We keep hearing the same thing from small fabrication shops: they want a proper slotted welding table they can roll to the job, not one that lives in a corner. Please design one for about 1,000 a year. An 8 by 4 ft sheet should lie on it with no more than 30 mm hanging over any edge, and the top shouldn't be bigger than the sheet. It must take the usual 5/8 in tooling: holes of 15.875 to 15.926 mm on a 50.8 mm grid that carries on across the slots, slots 43 to 43.4 mm wide, top 16 mm thick within 0.1. Nothing may stick up above the surface. I want it flat within 0.25 mm over any 600 mm square, and a 250 kg lump near the middle shouldn't press it down locally by more than 0.25 mm.

It should hold 1,000 kg of spread-out work standing still. Working height has to go from 880 mm or lower to 1,080 or higher, in steps of 30 mm at most. Owners have a forklift for that. Floors are up to 20 mm out. It gets rolled empty, by one or two people, and must survive an 800 N knock against one wheel, then stand firm. Keep the whole thing under 520 kg. Our optional braces clamp round a 76.2 mm leg.

It lives indoors among spatter, heat and grinding dust, and the welding return lead clips to it. When the surface gets burnt or worn, the owner must be able to renew it with hand tools, lifting nothing over 25 kg. We're a welding and machining shop with no foundry or heavy press, and two people put each table together.

---

**A surface in pieces**

The tooling fixes the holes, the slots and the 16 mm thickness. I still have to decide how the top divides. One slotted slab would weigh over 250 kg, and no owner could lift it off. Separate plates laid crosswise make the slots by the gaps between them, and each can be turned over when its face is spoilt.

The hole grid has to run on across a slot, so the plate pitch must be a whole number of 50.8 mm steps. With three lines of holes the pitch is 203.2 and the plate 160 wide, which leaves a 43.2 slot. Such a plate, 1,168.4 long, weighs about 21.5 kg. Four lines would make it 210.8 wide and about 28 kg, over the limit. Two lines would work, but need 16 plates and 128 screws instead of 12 and 96. Twelve plates give 2,395 x 1,168 mm.

The plates are C45, cut from hot-rolled plate, stress relieved, milled, drilled, reamed and ground on both faces, then nitrided and blackened against scratches and spatter. Both faces have the same countersinks, so either can be up.

**Four beams under the plates**

The 250 kg lump decides the beam spacing. With beams 254 apart, a plate taken as a simple span on its net section (160 less three holes) sags 2,450 x 254³ / (48 x 210,000 x 38,300) = 0.10 mm. Three beams at 381 would give 0.35 by the same cautious sum. So I use four, and their lines fall midway between rows of fixture holes, where the plate screws have room.

One rectangular tube, 100 x 60 x 4 in S235, makes all the frame's beams and cross pieces. It stands on edge, with a second moment of area of about 1.53 million mm⁴. The tubes weigh about 100 kg. An 8 mm wall would add 80 to 90 kg and break the mass limit.

The two inner beams have no legs. Spanning 2,210 mm alone, they would sink about 0.9 mm under the lump. Three short cross members at mid-length carry them to the middle legs, and the frame's share falls to about 0.07 mm. The outer corners are mitred, so no tube end is open to dust, and each tube has a 6 mm weld vent.

**Flat after welding**

A welded frame is never flat enough to lay ground plates on. I weld 48 S355 seats, 76 x 25 x 23, on the beams and mill their tops to one plane after stress relief. They also lift the plates 23 mm clear of the tubes, which matters because the nearest fixture holes open partly over the beams. The seat tops stay bare, so the return current passes from plate to frame.

Each plate is held by eight M8 countersunk screws with their heads about 1 mm below the surface. Screws alone don't place a plate well enough for a grid that runs across the slots. So two hollow bushings, 762 apart, locate it, and a screw passes through each. Two round ones would fight over any error in spacing, so the rear one is a diamond that bears only crosswise. A supplier cold heads both from 16MnCr5; they are then case hardened and ground.

**Six legs that change length**

The lump sets the number of legs. Four strong casters could bear the load, but without middle legs even all four beams together would sink 2,450 x 2,252³ / (48 x 210,000 x 6,120,000) = 0.45 mm under the lump, over the 0.25 allowed. Six legs halve the span.

The middle pair then sets the casters. Evenly loaded beams on three rigid supports put five eighths of the weight on it. With casters rated at 295 kg the table would weigh 470, and the middle ones would reach their rating at 295 x 16 / 5 - 470, about 470 kg of work. So I take casters rated at 500 kg, with 125 x 50 wheels of polyurethane on steel. They add 12 kg in all and stand 15 mm taller, which shorter lower tubes make up.

For height I weigh long screws against telescoping tubes. A screw with over 200 mm of travel would stand on a long, slender stem that a knock could bend. Tubes with cross pins are stiffer and can't creep. The braces want 76.2 outside, so the upper tube is 76.2 x 4.6 and the lower 66 x 4, both cold-drawn S235. The millimetre of play leaves room for powder coat. Two M10 clamp screws behind each leg press the lower tube against the far wall and take up what remains.

Two 10 mm lock pins carry each leg, 50.8 apart, and the height steps are 25.4. The upper tube has a second pair of holes a quarter turn round and one step higher. With it the lower tube needs two fewer holes, but at two heights the owner has to turn the tube. If one pin bears before the other and a leg carries 4.5 kN, the hole's edge sees 4,500 / (2 x 10 x 4) = 56 N/mm².

**Joining leg to frame**

The legs should come off for shipping. A turned S355 plug is welded into the top of each upper tube, and one M20 screw from inside draws it to a 20 mm connector plate under the frame. The plug sits 2 mm below the rim, so the whole preload bears on the tube's full diameter. At 340 N m the screw pulls 340 / (0.2 x 0.020) = 85 kN. The joint then opens at 85,000 x 17,475 / 1,035 N mm, about 1,430 N m. The worst knock comes at full height with the stem right out, on a middle wheel that carries 1,480 N of the empty table 46 mm off the leg's axis. It gives 800 x 0.967 + 1,480 x 0.046 = 840 N m and 48 N/mm² in the tube. Two spring pins pilot each leg and stop it turning, which keeps the lock pins facing the right way.

**The last few millimetres**

The caster's M20 stem screws through a 50 mm plug in the lower tube, 2.5 mm a turn. It goes 9 mm in and 18 out from its set position, 27 in all, so it bridges a height step. A nut on the stem's tip stops it from leaving the plug, and a lock nut jams it once set. A two-armed handle turns it. With all six legs bearing, turning a middle stem under the empty table takes about 0.2 x 1,480 x 0.020 = 5.9 N m, or 49 N at each ball. The handle is a small investment casting from an outside foundry, since its bent arms and balls would waste bar.

Casters with total-lock pedals, lock pins, spring pins, screws and nuts are bought. The connectors are laser cut and tapped, and faced after welding.

**Putting it together**

The frame is welded in a jig, stress relieved, machined and coated. Both end members are stencilled ROLL EMPTY ONLY in yellow, where the top hides them least, and the bushings are drawn in with a screw. The plugs are welded into their tubes and the upper rims faced. Handles and lock nuts go on the casters, the casters into the lower tubes, and the stop nuts follow from above. The upper tubes are bolted up with a long socket, then the lower legs slide in and are pinned and clamped. The plates go on last.

**Against the brief**

- Sheet overhang: met, 21.6 mm at the ends and 25.4 at the sides.
- Tooling: met, with holes of 15.9, a 50.8 grid, slots of 43.2 and a 16 mm top. Screws and bushings lie below the surface.
- Flatness of 0.25 mm: to be tested. It rests on the seat milling and the grinding.
- 250 kg near the middle: met by calculation, about 0.17 mm.
- 1,000 kg spread: not shown yet. Shared evenly, each caster carries 247 kg. On three rigid supports the middle ones carry 5 / 16 x 1,482 = 463 kg each, against 500, and reach their rating at about 1,120 kg of work. If only the corner casters bear, they carry 371 each. Middle legs set too high would take more than their share: by the beams' stiffness, 2 x 37 x 9.81 x 0.45 / 2,450 = 0.13 mm uses up the margin; any give in the treads allows more. So levelling needs care, and the real sharing must be weighed. If a middle caster can pass 500 kg, the table needs casters with a higher rating.
- Height: met, 854 to 1,108 mm on the pins in 25.4 steps. A forklift must carry the frame, and 854 and 904 need the quarter turn.
- Floor 20 mm out: met, 27 mm of levelling.
- 800 N knock, empty: to be tested. The tubes and the leg joint hold by calculation. The stem bends with (800 x 231 + 1,480 x 46) / 476 = 531 N/mm², against 640 for class 8.8, but the jammed lock nut adds tension there, and the bought fork isn't worked out. Before release the nut needs a torque that keeps the sum of both under 640, and the fork a strength calculation. Rolling it loaded over a sill could bend a stem and throw the work off, so the table is marked at both ends to be rolled only empty.
- Pushing effort and firmness on the brakes: to be tested.
- Mass: met, 482 kg.
- Braces: met, 76.2 mm.
- Renewing the surface: met, with a hex key and 21.5 kg a plate. A plate some 7 K warmer than the frame uses up the play at its bushings when the fit is tightest. Welding can heat one plate more than that, so the diamond's lands must become narrower, to leave more play along the plate, and the hold of the countersunk screws must be worked out; then it needs a trial.
- Return current: the path is there through the bare seats; its resistance is to be tested.
- Spatter and dust: the plates' finish and the closed tube ends are meant for them; whether the greased stem threads stay free is to be tested.
- Volume and two-person assembly: not shown. 1,000 a year means 12,000 plates and 828,000 reamed fixture holes, so the machine hours have to be worked out; assembly time is not costed.

design.py (build123d, millimetres) builds the pieces and their assembly, and ends with product, the parts list, where each made piece names the folder of its shop programs. Its other words: bodies: what moves as one, the first standing still; joins: how the copies of a body hold; joints: a tree, each at 0 in the pose drawn; flexible: thin and springy; stops: copies that meet at the end of a range; rolls: how it runs on the floor; order: each copy with the way it comes from, and how far; show: about six seconds of the product at work; along: threaded on before the wire is fixed; carries: the load of its use; yearly: how many are made in a year; spec: the ratings, loads, sizes and flows of such a product.

FILE: design.py
from math import cos, radians, sin

from build123d import *


INCH = 25.4
HEIGHT = 1006  # floor to working surface, as set

# Top plates: 5/8 in fixture holes on a 2 in grid that runs on across the slots
PLATES = 12
GRID = 2 * INCH
HOLE_LINES, HOLE_ROWS = 3, 23
PLATE_W, PLATE_L, PLATE_T = 160, HOLE_ROWS * GRID, 16
PLATE_PITCH = 4 * GRID
PLATE_EDGE = 0.8
FIXTURE_D, FIXTURE_SINK = 15.9, 17.9
BEAMS, BEAM_PITCH = 4, 5 * GRID
MOUNT_D, MOUNT_SINK = 12, 20  # H7 for the bushing, countersunk on both faces for ISO 10642 M8
SCREW_D, SCREW_L, SCREW_HEAD, SCREW_KEY = 8, 30, 17.92, 5

# Seats, and one round and one diamond bushing to locate each plate
BUSH_L, BUSH_SUNK, BUSH_BORE, BUSH_LEAD = 15.5, 6, 8.4, 0.4
BUSH_SOCKET = 14  # H7
BUSH_FOOT_D, BUSH_NOSE_D = BUSH_SOCKET + 0.04, MOUNT_D - 0.02
RELIEF_D, RELIEF_OFFSET = 12.15, 0.4  # two eccentric rounds leave the diamond's lands
SEAT_L, SEAT_W, SEAT_H = 76, 25, 23
SEAT_TAP, SEAT_DRILL, SEAT_CORE = 17, 19.5, 6.8

# Frame of rectangular tube, mitred at the corners
TUBE_W, TUBE_H, TUBE_R = 60, 100, 8
TUBE_WALL, VENT_D = 4, 6
FRAME_L, FRAME_W = 2330, (BEAMS - 1) * BEAM_PITCH + TUBE_W
INNER_L, CROSS_L = FRAME_L - 2 * TUBE_W, BEAM_PITCH - TUBE_W
CONNECTOR, CONNECTOR_T, CORNER_R = 145, 20, 4
PAD_L, PAD_T = 120, 10
LEG_INSET = 39

# Legs of cold-drawn tube, EN 10305-2, sliding diameters within 0.3: the 3 in upper tube takes the clamps of the optional braces
UPPER_D, UPPER_L, LOWER_D, TUBE_LEAD = 3 * INCH, 474, 66, 1.5
UPPER_WALL, LOWER_WALL = 4.6, 4
THREAD_D, THREAD_PITCH = 20, 2.5  # ISO M20 for the caster's stem and the leg screw
THREAD_SINK, SINK_DEPTH, DRILL_POINT = 22, 1, 118
PLUG_PLAY, PLUG_LEAD = 0.3, 1
TOP_PLUG_D, FOOT_PLUG_D = UPPER_D - 2 * UPPER_WALL - PLUG_PLAY, LOWER_D - 2 * LOWER_WALL - PLUG_PLAY
TOP_PLUG_L, FOOT_PLUG_L = 22, 50
TOP_PLUG_SUNK = 2  # so that the leg screw's whole preload bears on the tube's rim
GROOVE_DEPTH, GROOVE_W = 5, 9  # weld groove between a plug and its tube
LEG_SCREW_L, LEG_SCREW_HEAD, LEG_SCREW_HOLE = 45, 12.5, 22  # ISO 4017, class 8.8
WASHER_BORE, WASHER_D, WASHER_T = 21, 37, 3  # ISO 7089
DOWEL_D, DOWEL_L, DOWEL_WALL, DOWEL_SLOT = 5, 20, 1, 0.6  # ISO 8752: two pilot each leg and key it against turning
DOWEL_RADIUS, DOWEL_DEPTH = 19, 12
STEP, STEPS_DOWN, STEPS_UP = INCH, 6, 4  # height steps left below and above this setting
PIN_UP, PIN_PITCH, PIN_HOLE = 92, 2 * STEP, 11
FOOT_Z = 213

# Two ISO 4026 clamp screws behind each leg, between the rows of holes, press the lower tube against the far wall
CLAMP_D, CLAMP_PITCH, CLAMP_L, CLAMP_KEY = 10, 1.5, 10, 5
CLAMP_LEVELS, CLAMP_TURN, CLAMP_SLACK = (20, 180), 45, 360

# Wire lock pin
PIN_D, PIN_L, PIN_HEAD_D, PIN_HEAD_L = 10, 86, 16, 10
BAIL_WIRE, BAIL_REACH, BAIL_BEND, BAIL_CORNER = 2.5, 41, 3, 15
BAIL_OPEN, PIN_OUT = 90, 90

# Swivel caster with a total-lock pedal
WHEEL_D, WHEEL_W, CORE_D, WHEEL_HUB_D = 125, 50, 107, 48
TRAIL, AXLE_D, AXLE_HEAD_AF, AXLE_HEAD_L = 46, 12, 18, 7
FORK_GAP, FORK_T, CROWN_D, CROWN_Z, CROWN_H = 56, 5, 76, 133, 21
FORK_FOOT, FORK_EYE = 15, 10  # metal round the axle and round the pedal's rivet
CAP_D, CASTER_H, STEM_L, RACE_D, RACE_H, STEM_LEAD = 68, 161, 130, 46, 5, 1.8
PEDAL_PIVOT, PEDAL_TIP, TAB_TIP = (88, 123), (132, 103), (122, 149)
PEDAL_W, PEDAL_T, PEDAL_RIVET, PEDAL_SWING, TAB_W = 44, 3, 8, 18, 24
SHOE_R, SHOE_ANGLE, SHOE_BITE = 4, 38, 0.3
CASTER_PLAY = 0.1
CASTER_TURN, HANDLE_TURN = -66, -31

# Levelling handle, its set screw, and the ISO 4032 M20 lock nut
HUB_D, HUB_H, ARM_D, ARM_KNEE, ARM_ROOT = 32, 25, 10, 30, 1.5
BALL_D, BALL_REACH, BALL_UP = 22, 60, 20
SET_D, SET_L, SET_KEY, SET_UP = 6, 6, 3, 13
NUT_AF, NUT_H = 30, 18
STOP_NUT_H = 10  # ISO 4035 on the stem's tip, inside the leg
LEVEL_IN = FOOT_Z - NUT_H - HUB_H - CASTER_H
LEVEL_OUT = CASTER_H + STEM_L - STOP_NUT_H - FOOT_PLUG_L - FOOT_Z  # in and out together span more than one height step

SEAT_TOP = HEIGHT - PLATE_T
FRAME_Z = SEAT_TOP - SEAT_H - TUBE_H
LEG_TOP = FRAME_Z - CONNECTOR_T
UPPER_Z, TOP_PLUG_Z = LEG_TOP - UPPER_L, LEG_TOP - TOP_PLUG_SUNK
LOWER_L = round(TOP_PLUG_Z - TOP_PLUG_L - STEPS_DOWN * STEP - FOOT_Z, 1)  # meets the top plug at the lowest step
PIN_LEVELS = [PIN_UP, PIN_UP + PIN_PITCH]
SPARE_LEVELS = [z + STEP for z in PIN_LEVELS]  # a quarter turn round and one step up
# The lower tube's lowest holes lie two steps apart: at the fourth and sixth steps down it is turned a quarter, and both pins take the spare holes.
FIRST_HOLE = UPPER_Z + SPARE_LEVELS[0] - STEPS_DOWN * STEP - FOOT_Z
STEP_LEVELS = [FIRST_HOLE] + [FIRST_HOLE + PIN_PITCH + n * STEP for n in range(STEPS_DOWN + STEPS_UP)]
PLATE_XS = [(i - (PLATES - 1) / 2) * PLATE_PITCH for i in range(PLATES)]
BEAM_YS = [(i - (BEAMS - 1) / 2) * BEAM_PITCH for i in range(BEAMS)]
LEG_X, LEG_Y = FRAME_L / 2 - LEG_INSET, FRAME_W / 2 - LEG_INSET
LEGS = [(x, y) for y in (-LEG_Y, LEG_Y) for x in (-LEG_X, 0, LEG_X)]
CLAMP_WAY = Vector(1, 0, 0).rotate(Axis.Z, CLAMP_TURN)
LEG_SHIFT = CLAMP_WAY * (UPPER_WALL - (UPPER_D - LOWER_D) / 2)  # the play that the clamp screws take up
FEET = [(x + LEG_SHIFT.X, y + LEG_SHIFT.Y) for x, y in LEGS]
CLAMPS = [Vector(x, y, UPPER_Z + z) + CLAMP_WAY * (LOWER_D / 2 + CLAMP_L) for x, y in FEET for z in CLAMP_LEVELS]
PINS = [(x - UPPER_D / 2, y, UPPER_Z + z) for x, y in LEGS for z in PIN_LEVELS]
DOWELS = [(x + side * DOWEL_RADIUS, y, TOP_PLUG_Z - DOWEL_DEPTH + DOWEL_L) for x, y in LEGS for side in (-1, 1)]
SEATS = [(x, y) for y in (BEAM_YS[0], BEAM_YS[-1]) for x in PLATE_XS]
INNER_SEATS = [(x, y) for y in BEAM_YS[1:-1] for x in PLATE_XS]
MOUNTS = [(x + side * GRID / 2, y) for x in PLATE_XS for y in BEAM_YS for side in (-1, 1)]
BUSH_X = -GRID / 2  # from the middle of its seat
CORNER_CENTRE = (CONNECTOR / 2 - LEG_INSET, CONNECTOR / 2 - LEG_INSET)  # from the leg's axis
MIDDLE_CENTRE = (0, CONNECTOR / 2 - LEG_INSET)
AXLE = (TRAIL, WHEEL_D / 2)

UP = (Align.CENTER, Align.CENTER, Align.MIN)
DOWN = (Align.CENTER, Align.CENTER, Align.MAX)
UNDERSIDE = Plane.XY.rotated((180, 0, 0))


def make_top_plate():
    with BuildPart() as plate:
        Box(PLATE_W, PLATE_L, PLATE_T)
        chamfer(plate.edges().filter_by(Plane.XY), PLATE_EDGE)
        for face in (Plane.XY, UNDERSIDE):  # both faces alike, so that it can be turned over
            with Locations(face.offset(PLATE_T / 2)):
                with GridLocations(GRID, GRID, HOLE_LINES, HOLE_ROWS):
                    CounterSinkHole(FIXTURE_D / 2, FIXTURE_SINK / 2, PLATE_T, 90)
                with GridLocations(GRID, BEAM_PITCH, 2, BEAMS):
                    CounterSinkHole(MOUNT_D / 2, MOUNT_SINK / 2, PLATE_T, 90)
    return plate.part


def make_bushing():
    with BuildPart() as bushing:
        Cylinder(BUSH_FOOT_D / 2, BUSH_SUNK, align=UP)  # pressed into the seat
        Cylinder(BUSH_NOSE_D / 2, BUSH_L, align=UP)  # slips into the plate
        rims = bushing.edges().filter_by(GeomType.CIRCLE).sort_by(Axis.Z)
        chamfer([rims[0], rims[-1]], BUSH_LEAD)
        Hole(BUSH_BORE / 2)
    return bushing.part


def make_diamond_bushing():
    """Its nose is relieved along y, the line to the round bushing, and bears only across it."""
    with BuildPart() as bushing:
        add(make_bushing())
        for side in (-1, 1):
            with BuildSketch(Plane.XY.offset(BUSH_SUNK)):
                Circle(BUSH_FOOT_D / 2)
                with Locations((0, side * RELIEF_OFFSET)):
                    Circle(RELIEF_D / 2, mode=Mode.SUBTRACT)
            extrude(amount=BUSH_L, mode=Mode.SUBTRACT)
    return bushing.part


def make_inner_seat():
    with BuildPart() as seat:
        Box(SEAT_L, SEAT_W, SEAT_H, align=DOWN)
        with GridLocations(GRID, 0, 2, 1):
            Hole(SCREW_D / 2, SEAT_TAP)
            Hole(SEAT_CORE / 2, SEAT_DRILL)
    return seat.part


def make_seat():
    with BuildPart() as seat:
        add(make_inner_seat())
        with Locations((BUSH_X, 0)):
            Hole(BUSH_SOCKET / 2, BUSH_SUNK)
    return seat.part


def vent_x(length):
    return round(length / 4)


def frame_tube(length, mitred=False):
    """Lies along x on z = 0; mitres shorten its +y side."""
    with BuildPart() as tube:
        with BuildSketch(Plane.YZ):
            with Locations((0, TUBE_H / 2)):
                RectangleRounded(TUBE_W, TUBE_H, TUBE_R)
                RectangleRounded(TUBE_W - 2 * TUBE_WALL, TUBE_H - 2 * TUBE_WALL, TUBE_R - TUBE_WALL, mode=Mode.SUBTRACT)
        extrude(amount=length / 2, both=True)
        if mitred:
            for end in (-1, 1):
                split(bisect_by=Plane((end * length / 2, -TUBE_W / 2, 0), z_dir=(end, 1, 0)), keep=Keep.BOTTOM)
        with Locations((vent_x(length), 0, 0)):
            Cylinder(VENT_D / 2, TUBE_WALL, align=UP, mode=Mode.SUBTRACT)  # weld vent
    return tube.part


def make_side_beam():
    return frame_tube(FRAME_L, mitred=True)


def make_end_member():
    return frame_tube(FRAME_W, mitred=True)


def make_inner_beam():
    return frame_tube(INNER_L)


def make_cross_member():
    return frame_tube(CROSS_L)


def connector(centre):
    with BuildPart() as plate:
        with BuildSketch():
            with Locations(centre):
                RectangleRounded(CONNECTOR, CONNECTOR, CORNER_R)
        extrude(amount=CONNECTOR_T)
        with Locations(UNDERSIDE):
            CounterBoreHole(THREAD_D / 2, THREAD_SINK / 2, SINK_DEPTH, CONNECTOR_T)  # ISO M20 for the leg screw
            with PolarLocations(DOWEL_RADIUS, 4):
                Hole(DOWEL_D / 2, DOWEL_DEPTH)  # two pairs, so that it suits any corner
    return plate.part


def make_corner_connector():
    return connector(CORNER_CENTRE)


def make_middle_connector():
    return connector(MIDDLE_CENTRE)


def make_tie_pad():
    with BuildPart() as pad:
        Box(PAD_L, TUBE_W, PAD_T, align=DOWN)
    return pad.part


def leg_tube(d, wall, length, levels_x, levels_y=()):
    with BuildPart() as tube:
        Cylinder(d / 2, length, align=UP)
        chamfer(tube.edges().sort_by(Axis.Z)[0], TUBE_LEAD)
        Hole(d / 2 - wall)
        with Locations(*[Location((0, 0, z), (0, 90, 0)) for z in levels_x], *[Location((0, 0, z), (90, 0, 0)) for z in levels_y]):
            Hole(PIN_HOLE / 2)
    return tube.part


def make_upper_tube():
    with BuildPart() as tube:
        add(leg_tube(UPPER_D, UPPER_WALL, UPPER_L, PIN_LEVELS, SPARE_LEVELS))
        with Locations(*[Plane((0, 0, z), z_dir=CLAMP_WAY) for z in CLAMP_LEVELS]):
            Cylinder(CLAMP_D / 2, UPPER_D, align=UP, mode=Mode.SUBTRACT)  # ISO M10
    return tube.part


def make_lower_tube():
    with BuildPart() as tube:
        add(leg_tube(LOWER_D, LOWER_WALL, LOWER_L, STEP_LEVELS))
        chamfer(tube.faces().sort_by(Axis.Z)[-1].outer_wire().edges(), TUBE_LEAD)  # leads into the upper tube
    return tube.part


def plug_blank(d, length):
    """Its outer face, bevelled for the weld, lies on z = 0."""
    with BuildPart() as plug:
        with BuildSketch(Plane.XZ):
            Polygon((0, 0), (d / 2 - GROOVE_W, 0), (d / 2, GROOVE_DEPTH), (d / 2, length - PLUG_LEAD), (d / 2 - PLUG_LEAD, length), (0, length), align=None)
        revolve()
    return plug.part


def make_top_plug():
    with BuildPart() as plug:
        add(plug_blank(TOP_PLUG_D, TOP_PLUG_L))
        Hole(LEG_SCREW_HOLE / 2)
        with Locations(UNDERSIDE), PolarLocations(DOWEL_RADIUS, 2):
            Hole(DOWEL_D / 2, DOWEL_DEPTH)
    return plug.part


def make_foot_plug():
    with BuildPart() as plug:
        add(plug_blank(FOOT_PLUG_D, FOOT_PLUG_L))
        with Locations(UNDERSIDE):
            CounterSinkHole(THREAD_D / 2, THREAD_SINK / 2, FOOT_PLUG_L, DRILL_POINT)
    return plug.part


def handle_casting():
    arm_z = ARM_D / 2 + 2
    with BuildPart() as handle:
        with BuildLine(Plane.XZ) as arms:
            FilletPolyline((-BALL_REACH, BALL_UP), (-ARM_KNEE, arm_z), (ARM_KNEE, arm_z), (BALL_REACH, BALL_UP), radius=2 * ARM_D)
        with BuildSketch(Plane(arms.wire() @ 0, z_dir=arms.wire() % 0)):
            Circle(ARM_D / 2)
        sweep()
        with Locations((-BALL_REACH, 0, BALL_UP), (BALL_REACH, 0, BALL_UP)):
            Sphere(BALL_D / 2)
        Cylinder(HUB_D / 2, HUB_H, rotation=(0, 0, -90), align=UP)
        fillet(handle.edges(Select.NEW), ARM_ROOT)
    return handle.part


def make_levelling_handle():
    with BuildPart() as handle:
        add(handle_casting())
        Hole(THREAD_D / 2)
        with Locations(Location((0, 0, SET_UP), (-90, 0, 0))):
            Cylinder(SET_D / 2, HUB_D, align=UP, mode=Mode.SUBTRACT)
    return handle.part


def make_plate_screw():
    with BuildPart() as screw:
        Cone(SCREW_D / 2, SCREW_HEAD / 2, (SCREW_HEAD - SCREW_D) / 2, align=DOWN)
        Cylinder(SCREW_D / 2, SCREW_L, align=DOWN)
        with BuildSketch():
            RegularPolygon(SCREW_KEY / 2, 6, major_radius=False)
        extrude(amount=-SCREW_D / 2, mode=Mode.SUBTRACT)
    return screw.part


def make_leg_screw():
    with BuildPart() as screw:
        with BuildSketch():
            RegularPolygon(NUT_AF / 2, 6, major_radius=False)
        extrude(amount=LEG_SCREW_HEAD)
        Cylinder(THREAD_D / 2, LEG_SCREW_L, align=DOWN)
    return screw.part


def make_leg_washer():
    with BuildPart() as washer:
        Cylinder(WASHER_D / 2, WASHER_T, align=UP)
        Hole(WASHER_BORE / 2)
    return washer.part


def make_spring_pin():
    with BuildPart() as pin:
        Cylinder(DOWEL_D / 2, DOWEL_L, align=DOWN)
        chamfer(pin.edges().filter_by(GeomType.CIRCLE), DOWEL_WALL, DOWEL_WALL / 2)
        Hole(DOWEL_D / 2 - DOWEL_WALL)
        with Locations((0, -DOWEL_D / 2)):
            Box(DOWEL_SLOT, DOWEL_D, DOWEL_L, align=DOWN, mode=Mode.SUBTRACT)
    return pin.part


def grub_screw(d, length, key):
    with BuildPart() as screw:
        Cylinder(d / 2, length, align=DOWN)
        chamfer(screw.edges().sort_by(Axis.Z)[0], d / 10)
        with BuildSketch():
            RegularPolygon(key / 2, 6, major_radius=False)
        extrude(amount=-length / 3, mode=Mode.SUBTRACT)
    return screw.part


def make_set_screw():
    return grub_screw(SET_D, SET_L, SET_KEY)


def make_clamp_screw():
    return grub_screw(CLAMP_D, CLAMP_L, CLAMP_KEY)


def stem_nut(height):
    with BuildPart() as nut:
        Cylinder(NUT_AF / 2 + 2.5, height, align=UP)
        chamfer(nut.edges().filter_by(GeomType.CIRCLE), 2.6)
        with BuildSketch():
            RegularPolygon(NUT_AF / 2, 6, major_radius=False, rotation=30)
        extrude(amount=height, mode=Mode.INTERSECT)
        Hole(THREAD_D / 2)
    return nut.part


def make_lock_nut():
    return stem_nut(NUT_H)


def make_stop_nut():
    return stem_nut(STOP_NUT_H)


def make_lock_pin():
    """The shank points along +x from the head's bearing face."""
    with BuildPart() as pin:
        with Locations(Plane.YZ):
            Cylinder(PIN_HEAD_D / 2, PIN_HEAD_L, align=DOWN)
            Cylinder(PIN_D / 2, PIN_L, align=UP)
        rims = pin.edges().filter_by(GeomType.CIRCLE).sort_by(Axis.X)
        chamfer([rims[0], rims[-1]], 1)
        with Locations((-PIN_HEAD_L / 2, 0, 0)):
            Hole(BAIL_WIRE / 2 + 0.1)
    return pin.part


def make_pin_bail():
    """A double spring wire, hinged in the pin's head, that passes behind the leg and is sprung over the tip."""
    hinge, catch = -PIN_HEAD_L / 2, UPPER_D + PIN_HEAD_L / 2
    high, eye = PIN_HEAD_D / 2 + BAIL_BEND, (PIN_D + BAIL_WIRE) / 2 + 0.05
    with BuildPart() as bail:
        with BuildLine():
            FilletPolyline((hinge, 0, 1), (hinge, 0, high), (hinge, BAIL_REACH, eye), (catch, BAIL_REACH, eye), (catch, 0, eye),
                           radius=[BAIL_BEND, BAIL_CORNER, BAIL_CORNER])
            TangentArc((catch, 0, eye), (catch, -eye, 0), tangent=(0, -1, 0))
        with BuildSketch(Plane((hinge, 0, 1))):
            Circle(BAIL_WIRE / 2)
        sweep()
        mirror(about=Plane.XY)
    return bail.part


# The caster's pieces share one origin, on the floor under the swivel axis; the wheel trails toward +x.
def make_caster_stem():
    with BuildPart() as stem:
        with Locations((0, 0, CASTER_H)):
            Cylinder(CAP_D / 2, CASTER_H - CROWN_Z - CROWN_H - CASTER_PLAY, align=DOWN)
            fillet(stem.edges().sort_by(Axis.Z)[-1], 5)
            Cylinder(THREAD_D / 2, STEM_L, align=UP)
            chamfer(stem.edges().sort_by(Axis.Z)[-1], STEM_LEAD)
            Cylinder(THREAD_D / 2, CASTER_H - CROWN_Z + RACE_H, align=DOWN)
        with Locations((0, 0, CROWN_Z - CASTER_PLAY)):
            Cylinder(RACE_D / 2, RACE_H, align=DOWN)  # lower race
    return stem.part


def make_caster_fork():
    half, roof = FORK_GAP / 2 + FORK_T, CROWN_Z + 2 * CROWN_H / 3
    nose, tail = -CROWN_D / 4, PEDAL_PIVOT[0] + FORK_EYE
    foot, waist = AXLE[1] - FORK_FOOT, PEDAL_PIVOT[1] - FORK_EYE
    with BuildPart() as fork:
        with BuildSketch(Plane.XZ) as cheek:
            Polygon((nose, roof), (nose, waist), (TRAIL - FORK_EYE, foot), (TRAIL + FORK_FOOT, foot), (TRAIL + FORK_FOOT, waist),
                    (tail, waist), (tail, CROWN_Z + FORK_T), (CROWN_D / 2, roof), align=None)
            fillet(cheek.vertices().group_by(Axis.Y)[1], FORK_EYE)
            fillet(cheek.vertices().group_by(Axis.Y)[0], FORK_FOOT)
        extrude(amount=half, both=True)
        fillet([e for e in fork.edges().filter_by(Plane.XZ) if e.center().Z > CROWN_Z], FORK_T - 1)
        Box(4 * WHEEL_D, FORK_GAP, CROWN_Z, align=UP, mode=Mode.SUBTRACT)
        with Locations((0, 0, CROWN_Z)):
            Cylinder(CROWN_D / 2, CROWN_H, align=UP)
        fillet(fork.edges().sort_by(Axis.Z)[-1], 3)
        Hole(THREAD_D / 2 + CASTER_PLAY)
        with BuildSketch(Plane.XZ):
            with BuildLine():
                FilletPolyline((PEDAL_PIVOT[0] - 16, roof - 5), (TAB_TIP[0] - 8, roof - 9), TAB_TIP, radius=6)
                offset(amount=PEDAL_T / 2)
            make_face()
        extrude(amount=TAB_W / 2, both=True)
        with Locations(Plane.XZ):
            with Locations(AXLE):
                Cylinder(AXLE_D / 2, 2 * half)
            with Locations(PEDAL_PIVOT):
                Cylinder(PEDAL_RIVET / 2, 2 * half + 4)
        with BuildSketch(Plane.XZ.offset(half), Plane.XZ.offset(-half - AXLE_HEAD_L)):  # the axle's head and nut
            with Locations(AXLE):
                RegularPolygon(AXLE_HEAD_AF / 2, 6, major_radius=False)
        extrude(amount=AXLE_HEAD_L)
    return fork.part


def make_caster_pedal():
    pivot, tip = Vector(PEDAL_PIVOT), Vector(PEDAL_TIP)
    braking = Vector(AXLE) + Vector(WHEEL_D / 2 + SHOE_R - SHOE_BITE, 0).rotate(Axis.Z, SHOE_ANGLE)  # the shoe dents the tread
    shoe = pivot + (braking - pivot).rotate(Axis.Z, PEDAL_SWING)
    with BuildPart() as pedal:
        with BuildSketch(Plane.XZ):
            with BuildLine():
                FilletPolyline(pivot + (0, 5), tip + (-7, 14), tip, radius=6)
                offset(amount=PEDAL_T / 2)
            make_face()
            SlotCenterPoint((pivot + shoe) / 2, shoe, 2 * SHOE_R)
        extrude(amount=PEDAL_W / 2, both=True)
        with Locations(Plane.XZ * Pos(pivot)):
            Cylinder(PEDAL_RIVET, FORK_GAP - 2 * CASTER_PLAY)
            Hole(PEDAL_RIVET / 2 + CASTER_PLAY)
    return pedal.part


def make_caster_wheel():
    with BuildPart() as wheel:
        with Locations(Plane.XZ * Pos(AXLE)):
            Cylinder(CORE_D / 2, WHEEL_W)
            Hole(CORE_D / 2 - 5)
            Cylinder(CORE_D / 2, WHEEL_W / 2)  # web
            Cylinder(WHEEL_HUB_D / 2, WHEEL_W)
            Cylinder(AXLE_D, FORK_GAP - 2 * CASTER_PLAY)  # bearings and spacer
            Hole(AXLE_D / 2 + CASTER_PLAY)
    return wheel.part


def make_caster_tread():
    with BuildPart() as tread:
        with Locations(Plane.XZ * Pos(AXLE)):
            Cylinder(WHEEL_D / 2, WHEEL_W)
            fillet(tread.edges().filter_by(GeomType.CIRCLE), 7)
            Hole(CORE_D / 2)
    return tread.part


if __name__ == "__main__":
    top_plate, seat, inner_seat, plate_screw = make_top_plate(), make_seat(), make_inner_seat(), make_plate_screw()
    bushing, diamond_bushing = make_bushing(), make_diamond_bushing()
    side_beam, end_member, inner_beam, cross_member = make_side_beam(), make_end_member(), make_inner_beam(), make_cross_member()
    corner_connector, middle_connector, tie_pad = make_corner_connector(), make_middle_connector(), make_tie_pad()
    upper_tube, lower_tube, top_plug, foot_plug = make_upper_tube(), make_lower_tube(), make_top_plug(), make_foot_plug()
    leg_screw, leg_washer, spring_pin = make_leg_screw(), make_leg_washer(), make_spring_pin()
    lock_pin, pin_bail, clamp_screw = make_lock_pin(), make_pin_bail(), make_clamp_screw()
    handle, set_screw, lock_nut, stop_nut = make_levelling_handle(), make_set_screw(), make_lock_nut(), make_stop_nut()
    stem, fork, pedal, wheel, tread = make_caster_stem(), make_caster_fork(), make_caster_pedal(), make_caster_wheel(), make_caster_tread()
    corners = [(-LEG_X, -LEG_Y), (LEG_X, -LEG_Y), (LEG_X, LEG_Y), (-LEG_X, LEG_Y)]
    plugs = [Location((x, y, TOP_PLUG_Z), (180, 0, 0)) for x, y in LEGS]
    casters = [Location((x, y, 0), (0, 0, CASTER_TURN)) for x, y in FEET]
    handles = [Location((x, y, CASTER_H), (0, 0, HANDLE_TURN)) for x, y in FEET]
    assembly = Compound(children=[
        *[Rot(0, 0, a) * Location((0, BEAM_YS[0], FRAME_Z)) * side_beam for a in (0, 180)],  # Side beam
        *[Rot(0, 0, a) * Location((0, (TUBE_W - FRAME_L) / 2, FRAME_Z)) * end_member for a in (-90, 90)],  # End member
        *[Location((0, y, FRAME_Z)) * inner_beam for y in BEAM_YS[1:-1]],  # Inner beam
        *[Location((0, y + BEAM_PITCH / 2, FRAME_Z), (0, 0, 90 if y < 0 else -90)) * cross_member for y in BEAM_YS[:-1]],  # Cross member
        *[Location((x, y, LEG_TOP), (0, 0, 90 * i)) * corner_connector for i, (x, y) in enumerate(corners)],  # Corner connector
        *[Rot(0, 0, a) * Location((0, -LEG_Y, LEG_TOP)) * middle_connector for a in (0, 180)],  # Middle connector
        *[Location((end * (FRAME_L - PAD_L) / 2, y, FRAME_Z)) * tie_pad for end in (-1, 1) for y in BEAM_YS[1:-1]],  # Tie pad
        *[Location((x, y, SEAT_TOP)) * seat for x, y in SEATS],  # Seat
        *[Location((x, y, SEAT_TOP)) * inner_seat for x, y in INNER_SEATS],  # Inner seat
        *[Location((x + BUSH_X, BEAM_YS[0], SEAT_TOP - BUSH_SUNK)) * bushing for x in PLATE_XS],  # Bushing
        *[Location((x + BUSH_X, BEAM_YS[-1], SEAT_TOP - BUSH_SUNK)) * diamond_bushing for x in PLATE_XS],  # Diamond bushing
        *[Location((x, 0, HEIGHT - PLATE_T / 2)) * top_plate for x in PLATE_XS],  # Top plate
        *[Location((x, y, HEIGHT - (MOUNT_SINK - SCREW_HEAD) / 2)) * plate_screw for x, y in MOUNTS],  # Plate screw
        *[place * top_plug for place in plugs],  # Top plug
        *[place * Location((0, 0, TOP_PLUG_L)) * leg_washer for place in plugs],  # Leg washer
        *[place * Location((0, 0, TOP_PLUG_L + WASHER_T)) * leg_screw for place in plugs],  # Leg screw
        *[Location(at) * spring_pin for at in DOWELS],  # Spring pin
        *[Location((x, y, UPPER_Z)) * upper_tube for x, y in LEGS],  # Upper tube
        *[Location((x, y, FOOT_Z)) * lower_tube for x, y in FEET],  # Lower tube
        *[Location((x, y, FOOT_Z)) * foot_plug for x, y in FEET],  # Foot plug
        *[Location(Plane(at, z_dir=CLAMP_WAY)) * clamp_screw for at in CLAMPS],  # Clamp screw
        *[Location(at) * lock_pin for at in PINS],  # Lock pin
        *[Location(at) * pin_bail for at in PINS],  # Pin bail
        *[place * Location((0, 0, HUB_H + LEVEL_IN)) * lock_nut for place in handles],  # Lock nut
        *[place * Location((0, 0, STEM_L - STOP_NUT_H)) * stop_nut for place in handles],  # Stop nut
        *[place * handle for place in handles],  # Levelling handle
        *[place * Location((0, THREAD_D / 2 + SET_L, SET_UP), (-90, 0, 0)) * set_screw for place in handles],  # Set screw
        *[place * stem for place in casters],  # Caster stem
        *[place * fork for place in casters],  # Caster fork
        *[place * pedal for place in casters],  # Caster pedal
        *[place * wheel for place in casters],  # Caster wheel
        *[place * tread for place in casters],  # Caster tread
    ])


PAYLOAD = 10000
CASTER = f"swivel caster, polyurethane on steel 125 x 50, stem M20 x {STEM_L} class 8.8, total-lock brake, 500 kg"
LOCK_PIN = "wire lock pin 10 x 86 with square double bail, 47 kN double shear"
BLACK, YELLOW = "black paint", "#f7a908 paint"
LEG_NUMBERS, PIN_NUMBERS = range(1, len(LEGS) + 1), range(1, len(PINS) + 1)
TRAILING = Vector(cos(radians(CASTER_TURN)), sin(radians(CASTER_TURN)), 0)
ACROSS = TRAILING.rotate(Axis.Z, 90)
ABOVE, BELOW = [0, 0, 1], [0, 0, -1]
LEVELS = ("lower", "upper")


def copies(name, count):
    return [f"{name}-{n + 1}" for n in range(count)]


def every(joint, numbers, value):
    return {f"{joint} {n}": value for n in numbers}


def both(joint, numbers, value):
    return {f"{level} {joint} {n}": value for n in numbers for level in LEVELS}


def thread_turn(travel, pitch=THREAD_PITCH):
    return travel / pitch * 360


seats = copies("Seat", len(SEATS)) + copies("Inner seat", len(INNER_SEATS))
bushings = copies("Bushing", PLATES) + copies("Diamond bushing", PLATES)

# All welds are MIG. The mitres are ground flush; the plugs' grooves are filled, to a throat thicker than the tube's wall.
welds = [(f"Side beam-{s}", f"End member-{e}") for s in (1, 2) for e in (1, 2)]
for n, (e, b) in enumerate([(1, 1), (1, 2), (2, 1), (2, 2)], 1):
    welds += [(f"Inner beam-{b}", f"End member-{e}"), (f"Tie pad-{n}", f"End member-{e}"), (f"Tie pad-{n}", f"Inner beam-{b}")]
for n, (s, e) in enumerate([(1, 1), (1, 2), (2, 2), (2, 1)], 1):
    welds += [(f"Corner connector-{n}", f"Side beam-{s}"), (f"Corner connector-{n}", f"End member-{e}")]
for s, c in [(1, 1), (2, 3)]:
    welds += [(f"Middle connector-{s}", f"Side beam-{s}"), (f"Middle connector-{s}", f"Cross member-{c}")]
beams = ["Side beam-1", "Inner beam-1", "Inner beam-2", "Side beam-2"]
welds += [(f"Cross member-{n + 1}", beam) for n in range(BEAMS - 1) for beam in beams[n:n + 2]]
for name, (x, y) in zip(seats, SEATS + INNER_SEATS):
    welds += [(name, beams[BEAM_YS.index(y)])]
    if abs(x) == PLATE_XS[-1]:
        welds += [(name, f"End member-{1 if x < 0 else 2}")]
presses = list(zip(bushings, seats)) + [(f"Spring pin-{n + 1}", f"Top plug-{n // 2 + 1}") for n in range(len(DOWELS))]

bodies, joints, stops, leg_groups = {"frame": ["Side beam-1"]}, [], [], []
for n, (level, leg), (x, y, z) in zip(PIN_NUMBERS, [(level, leg) for leg in LEG_NUMBERS for level in LEVELS], PINS):
    pin, bail, clamp = f"{level} pin {leg}", f"{level} bail {leg}", f"{level} clamp {leg}"
    bodies |= {pin: [f"Lock pin-{n}"], bail: [f"Pin bail-{n}"], clamp: [f"Clamp screw-{n}"]}
    joints += [
        {"name": clamp, "type": "screw", "on": "frame", "moves": clamp, "at": CLAMPS[n - 1], "axis": CLAMP_WAY, "pitch": CLAMP_PITCH,
         "range": [0, thread_turn(CLAMP_L, CLAMP_PITCH)], "comes_out": True},
        {"name": pin, "type": "slide", "on": "frame", "moves": pin, "at": [x, y, z], "axis": [-1, 0, 0],
         "range": [0, PIN_OUT], "comes_out": True, "after": {bail: BAIL_OPEN}},
        {"name": bail, "type": "hinge", "on": pin, "moves": bail, "at": [x - PIN_HEAD_L / 2, y, z], "axis": ABOVE,
         "range": [0, BAIL_OPEN], "holds_by": [f"Pin bail-{n}", f"Lock pin-{n}"]}]
    stops += [{"joint": pin, "at": 0, "between": [f"Lock pin-{n}", f"Upper tube-{leg}"]},
              {"joint": clamp, "at": 0, "between": [f"Clamp screw-{n}", f"Lower tube-{leg}"]}]
for n, (x, y) in zip(LEG_NUMBERS, FEET):
    welds += [(f"Top plug-{n}", f"Upper tube-{n}"), (f"Foot plug-{n}", f"Lower tube-{n}")]
    bodies |= {f"leg {n}": [f"Lower tube-{n}", f"Foot plug-{n}"],
               f"stem {n}": [f"Caster stem-{n}", f"Levelling handle-{n}", f"Set screw-{n}", f"Stop nut-{n}"],
               f"nut {n}": [f"Lock nut-{n}"], f"fork {n}": [f"Caster fork-{n}"], f"pedal {n}": [f"Caster pedal-{n}"],
               f"wheel {n}": [f"Caster wheel-{n}", f"Caster tread-{n}"]}
    joints += [
        # Set while a forklift carries the frame. The pins bear the load; the clamp screws take up the play, and hold the leg while it is unpinned.
        # It turns to meet the spare holes at the fourth and sixth steps down. The range ends at the last step, and beyond that the tube pulls out
        {"name": f"height {n}", "type": "turn-slide", "on": "frame", "moves": f"leg {n}", "at": [x, y, UPPER_Z], "axis": BELOW,
         "range": [-STEPS_DOWN * STEP, STEPS_UP * STEP], "comes_out": True, "holds_by": [f"Lock pin-{2 * n}", f"Lower tube-{n}"],
         "after": both("bail", [n], BAIL_OPEN) | both("pin", [n], PIN_OUT) | both("clamp", [n], CLAMP_SLACK)},
        # The thread is greased, and the table is levelled before it is loaded
        {"name": f"level {n}", "type": "screw", "on": f"leg {n}", "moves": f"stem {n}", "at": [x, y, FOOT_Z], "axis": BELOW, "pitch": THREAD_PITCH,
         "range": [-thread_turn(LEVEL_IN), thread_turn(LEVEL_OUT)], "holds_by": [f"Lock nut-{n}", f"Foot plug-{n}"],
         "after": {f"lock {n}": -thread_turn(LEVEL_IN)}},
        {"name": f"lock {n}", "type": "screw", "on": f"stem {n}", "moves": f"nut {n}", "at": [x, y, FOOT_Z], "axis": ABOVE, "pitch": THREAD_PITCH,
         "range": [-thread_turn(LEVEL_IN), thread_turn(LEVEL_OUT)], "after": {f"level {n}": thread_turn(LEVEL_OUT)}},
        {"name": f"swivel {n}", "type": "hinge", "on": f"stem {n}", "moves": f"fork {n}", "at": [x, y, CROWN_Z], "axis": ABOVE},
        {"name": f"wheel {n}", "type": "hinge", "on": f"fork {n}", "moves": f"wheel {n}", "at": Vector(x, y, AXLE[1]) + TRAILING * TRAIL, "axis": ACROSS},
        # The pedal latches inside the bought caster, and locks its swivel as well as its wheel
        {"name": f"brake {n}", "type": "hinge", "on": f"fork {n}", "moves": f"pedal {n}", "at": Vector(x, y, PEDAL_PIVOT[1]) + TRAILING * PEDAL_PIVOT[0],
         "axis": ACROSS, "range": [0, PEDAL_SWING], "holds_by": [f"Caster pedal-{n}", f"Caster fork-{n}"]}]
    stops += [{"joint": f"height {n}.slide", "at": -STEPS_DOWN * STEP, "between": [f"Lower tube-{n}", f"Top plug-{n}"]},
              {"joint": f"level {n}", "at": thread_turn(LEVEL_OUT), "between": [f"Stop nut-{n}", f"Foot plug-{n}"]},
              {"joint": f"lock {n}", "at": thread_turn(LEVEL_OUT), "between": [f"Lock nut-{n}", f"Foot plug-{n}"]},
              {"joint": f"lock {n}", "at": -thread_turn(LEVEL_IN), "between": [f"Lock nut-{n}", f"Levelling handle-{n}"]},
              {"joint": f"brake {n}", "at": PEDAL_SWING, "between": [f"Caster pedal-{n}", f"Caster tread-{n}"]}]
    leg_groups += [
        {"group": f"upper leg {n}", "steps": [
            {"put": [f"Upper tube-{n}"]},
            {"put": [f"Top plug-{n}"], "from": ABOVE, "travel": 2 * TOP_PLUG_L},  # a jig sets its depth and turn for welding; then the tube's rim is faced
            {"put": [f"Spring pin-{2 * n - 1}", f"Spring pin-{2 * n}"], "from": ABOVE, "travel": DOWEL_L}]},
        {"group": f"caster {n}", "steps": [
            {"put": [f"Caster {part}-{n}" for part in ("stem", "fork", "pedal", "wheel", "tread")]},
            {"put": [f"Levelling handle-{n}"], "from": ABOVE, "travel": STEM_L + 5},  # screwed hard down on the cap; thread locker here and on the set screw
            {"put": [f"Set screw-{n}"], "from": Vector(0, 1, 0).rotate(Axis.Z, HANDLE_TURN), "travel": CAP_D / 2},
            {"put": [f"Lock nut-{n}"], "from": ABOVE, "travel": STEM_L}]},
        {"group": f"lower leg {n}", "steps": [
            {"put": [f"Lower tube-{n}"]},
            {"put": [f"Foot plug-{n}"], "from": BELOW, "travel": FOOT_PLUG_L + 5},
            {"put": [f"@caster {n}"], "from": BELOW, "travel": STEM_L},
            {"put": [f"Stop nut-{n}"], "from": ABOVE, "travel": LOWER_L}]}]  # with thread locker, by a socket down the tube

product = {
    "name": "Slotted welding table on casters, 8 x 4 ft",
    "yearly": 1000,
    "pieces": {
        "Top plate": {"folder": "top_plate", "material": "steel C45", "finish": "blackened steel"},
        "Bushing": {"folder": "bushing", "material": "case-hardening steel 16MnCr5", "finish": "blackened steel"},
        "Diamond bushing": {"folder": "diamond_bushing", "material": "case-hardening steel 16MnCr5", "finish": "blackened steel"},
        **{name: {"folder": name.lower().replace(" ", "_"), "material": "mild steel S235", "finish": BLACK}
           for name in ("Side beam", "End member", "Inner beam", "Cross member", "Tie pad")},
        "Seat": {"folder": "seat", "material": "structural steel S355", "finish": BLACK},  # its top is bare and passes the welding current
        "Inner seat": {"folder": "inner_seat", "material": "structural steel S355", "finish": BLACK},
        **{name: {"folder": name.lower().replace(" ", "_"), "material": "structural steel S355", "finish": BLACK,
                  "threads": [{"male": False, "d": THREAD_D, "pitch": THREAD_PITCH, "from": [0, 0, 0], "to": [0, 0, CONNECTOR_T]}]}
           for name in ("Corner connector", "Middle connector")},
        "Upper tube": {"folder": "upper_tube", "material": "mild steel S235", "finish": YELLOW,
                       "threads": [{"male": False, "d": CLAMP_D, "pitch": CLAMP_PITCH, "from": CLAMP_WAY * (UPPER_D / 2) + (0, 0, z),
                                    "to": CLAMP_WAY * (UPPER_D / 2 - UPPER_WALL) + (0, 0, z)} for z in CLAMP_LEVELS]},
        "Lower tube": {"folder": "lower_tube", "material": "mild steel S235", "finish": YELLOW},
        "Top plug": {"folder": "top_plug", "material": "structural steel S355", "finish": YELLOW},
        "Foot plug": {"folder": "foot_plug", "material": "structural steel S355", "finish": YELLOW,
                      "threads": [{"male": False, "d": THREAD_D, "pitch": THREAD_PITCH, "from": [0, 0, 0], "to": [0, 0, FOOT_PLUG_L]}]},
        "Levelling handle": {"folder": "levelling_handle", "material": "cast steel", "finish": "zinc steel"},
        "Plate screw": {"bought": f"ISO10642 M{SCREW_D}x{SCREW_L}", "finish": "blackened steel"},
        "Leg screw": {"bought": f"ISO4017 M{THREAD_D}x{LEG_SCREW_L}"},
        "Leg washer": {"bought": f"ISO7089 M{THREAD_D}"},
        "Spring pin": {"bought": "slotted spring pin ISO 8752 5 x 20, heavy duty, 17.54 kN", "material": "spring steel", "finish": "oiled spring steel", "grams": 1.82},
        "Clamp screw": {"bought": f"ISO4026 M{CLAMP_D}x{CLAMP_L}", "finish": "zinc steel"},
        "Set screw": {"bought": f"ISO4026 M{SET_D}x{SET_L}", "finish": "zinc steel"},
        "Lock nut": {"bought": f"ISO4032 M{THREAD_D}"},
        "Stop nut": {"bought": f"ISO4035 M{THREAD_D}"},
        "Lock pin": {"bought": LOCK_PIN, "material": "zinc steel", "finish": "zinc steel", "grams": 68},
        "Pin bail": {"bought": LOCK_PIN, "material": "spring steel", "finish": "zinc steel", "grams": 14, "flexible": True},
        "Caster stem": {"bought": CASTER, "material": "zinc steel", "finish": "zinc steel", "grams": 700,
                        "threads": [{"male": True, "d": THREAD_D, "pitch": THREAD_PITCH, "from": [0, 0, CASTER_H], "to": [0, 0, CASTER_H + STEM_L]}]},
        "Caster fork": {"bought": CASTER, "material": "zinc steel", "finish": "zinc steel", "grams": 1600},
        "Caster pedal": {"bought": CASTER, "material": "zinc steel", "finish": "zinc steel", "grams": 200},
        "Caster wheel": {"bought": CASTER, "material": "cast steel", "finish": BLACK, "grams": 2400},
        "Caster tread": {"bought": CASTER, "material": "rubber PU", "finish": "#a3122f plastic", "grams": 190},
    },
    "bodies": bodies,
    "joins": [[a, b, "weld"] for a, b in welds] + [[a, b, "press"] for a, b in presses],
    "joints": joints,
    "stops": stops,
    "rolls": {"along": -TRAILING, "wheels": [[f"wheel {n}", f"Caster tread-{n}"] for n in LEG_NUMBERS]},
    "order": [
        {"put": ["End member-1"]},
        {"put": copies("Inner beam", 2), "from": ABOVE, "travel": 2 * TUBE_H},
        {"put": copies("Cross member", BEAMS - 1) + ["End member-2"], "from": ABOVE, "travel": 2 * TUBE_H},
        {"put": copies("Side beam", 2), "from": ABOVE, "travel": 2 * TUBE_H},
        {"put": copies("Corner connector", 4) + copies("Middle connector", 2) + copies("Tie pad", 4), "from": BELOW, "travel": TUBE_H},
        {"put": seats, "from": ABOVE, "travel": 2 * SEAT_H},  # then the frame is stress relieved, machined and coated, and both end members are stencilled ROLL EMPTY ONLY
        {"put": bushings, "from": ABOVE, "travel": 2 * BUSH_L},  # each is drawn in by an M8 screw and washer, the diamonds with their lands along the beam
        *leg_groups,
        {"put": [f"@upper leg {n}" for n in LEG_NUMBERS], "from": BELOW, "travel": LEG_SCREW_L},
        {"put": copies("Leg washer", len(LEGS)), "from": BELOW, "travel": UPPER_L},
        {"put": copies("Leg screw", len(LEGS)), "from": BELOW, "travel": UPPER_L + LEG_SCREW_L},  # thread locker and 340 N m, by a socket on a 600 extension up the tube
        {"put": [f"@lower leg {n}" for n in LEG_NUMBERS], "from": BELOW, "travel": UPPER_L},
        *[{"put": [f"Lock pin-{n}", f"Pin bail-{n}"], "from": [-1, 0, 0], "travel": PIN_OUT} for n in PIN_NUMBERS],  # the bail is shut afterwards
        {"put": copies("Clamp screw", len(CLAMPS)), "from": CLAMP_WAY, "travel": 2 * CLAMP_L},  # 12 N m
        {"put": copies("Top plate", PLATES), "from": ABOVE, "travel": 2 * BUSH_L},
        {"put": copies("Plate screw", len(MOUNTS)), "from": ABOVE, "travel": 2 * SCREW_L},
    ],
    "show": [
        {"move": {"roll": 400}, "seconds": 1.2},
        {"move": every("swivel", LEG_NUMBERS, 90), "seconds": 0.7},
        {"move": every("lock", LEG_NUMBERS, -360), "seconds": 0.3},
        {"move": every("level", LEG_NUMBERS, -360) | every("swivel", LEG_NUMBERS, 90 - 360), "seconds": 0.7},
        {"move": every("brake", LEG_NUMBERS, PEDAL_SWING), "seconds": 0.5},
        {"move": both("bail", LEG_NUMBERS, BAIL_OPEN), "seconds": 0.3},
        {"move": both("pin", LEG_NUMBERS, PIN_OUT), "seconds": 0.4},
        {"move": both("clamp", LEG_NUMBERS, CLAMP_SLACK), "seconds": 0.3},
        {"move": {f"height {n}.slide": (1 - STEPS_DOWN) * STEP for n in LEG_NUMBERS}, "seconds": 1},
        {"move": both("pin", LEG_NUMBERS, 0), "seconds": 0.4},
        {"move": both("bail", LEG_NUMBERS, 0) | both("clamp", LEG_NUMBERS, 0), "seconds": 0.4},
    ],
    "carries": [{"on": copies("Top plate", PLATES), "newtons": PAYLOAD}],
    "spec": {
        "size": [(PLATES - 1) * PLATE_PITCH + PLATE_W, PLATE_L, HEIGHT],
        "grams": 482000,
        "mates": [["Top plate-1", "weld table 16"], ["Foot plug-1", "M20"]],
        "loads": [{"on": "Top plate-4", "newtons": 2900, "way": BELOW, "at": [PLATE_XS[3], 0, HEIGHT]}],
    },
}
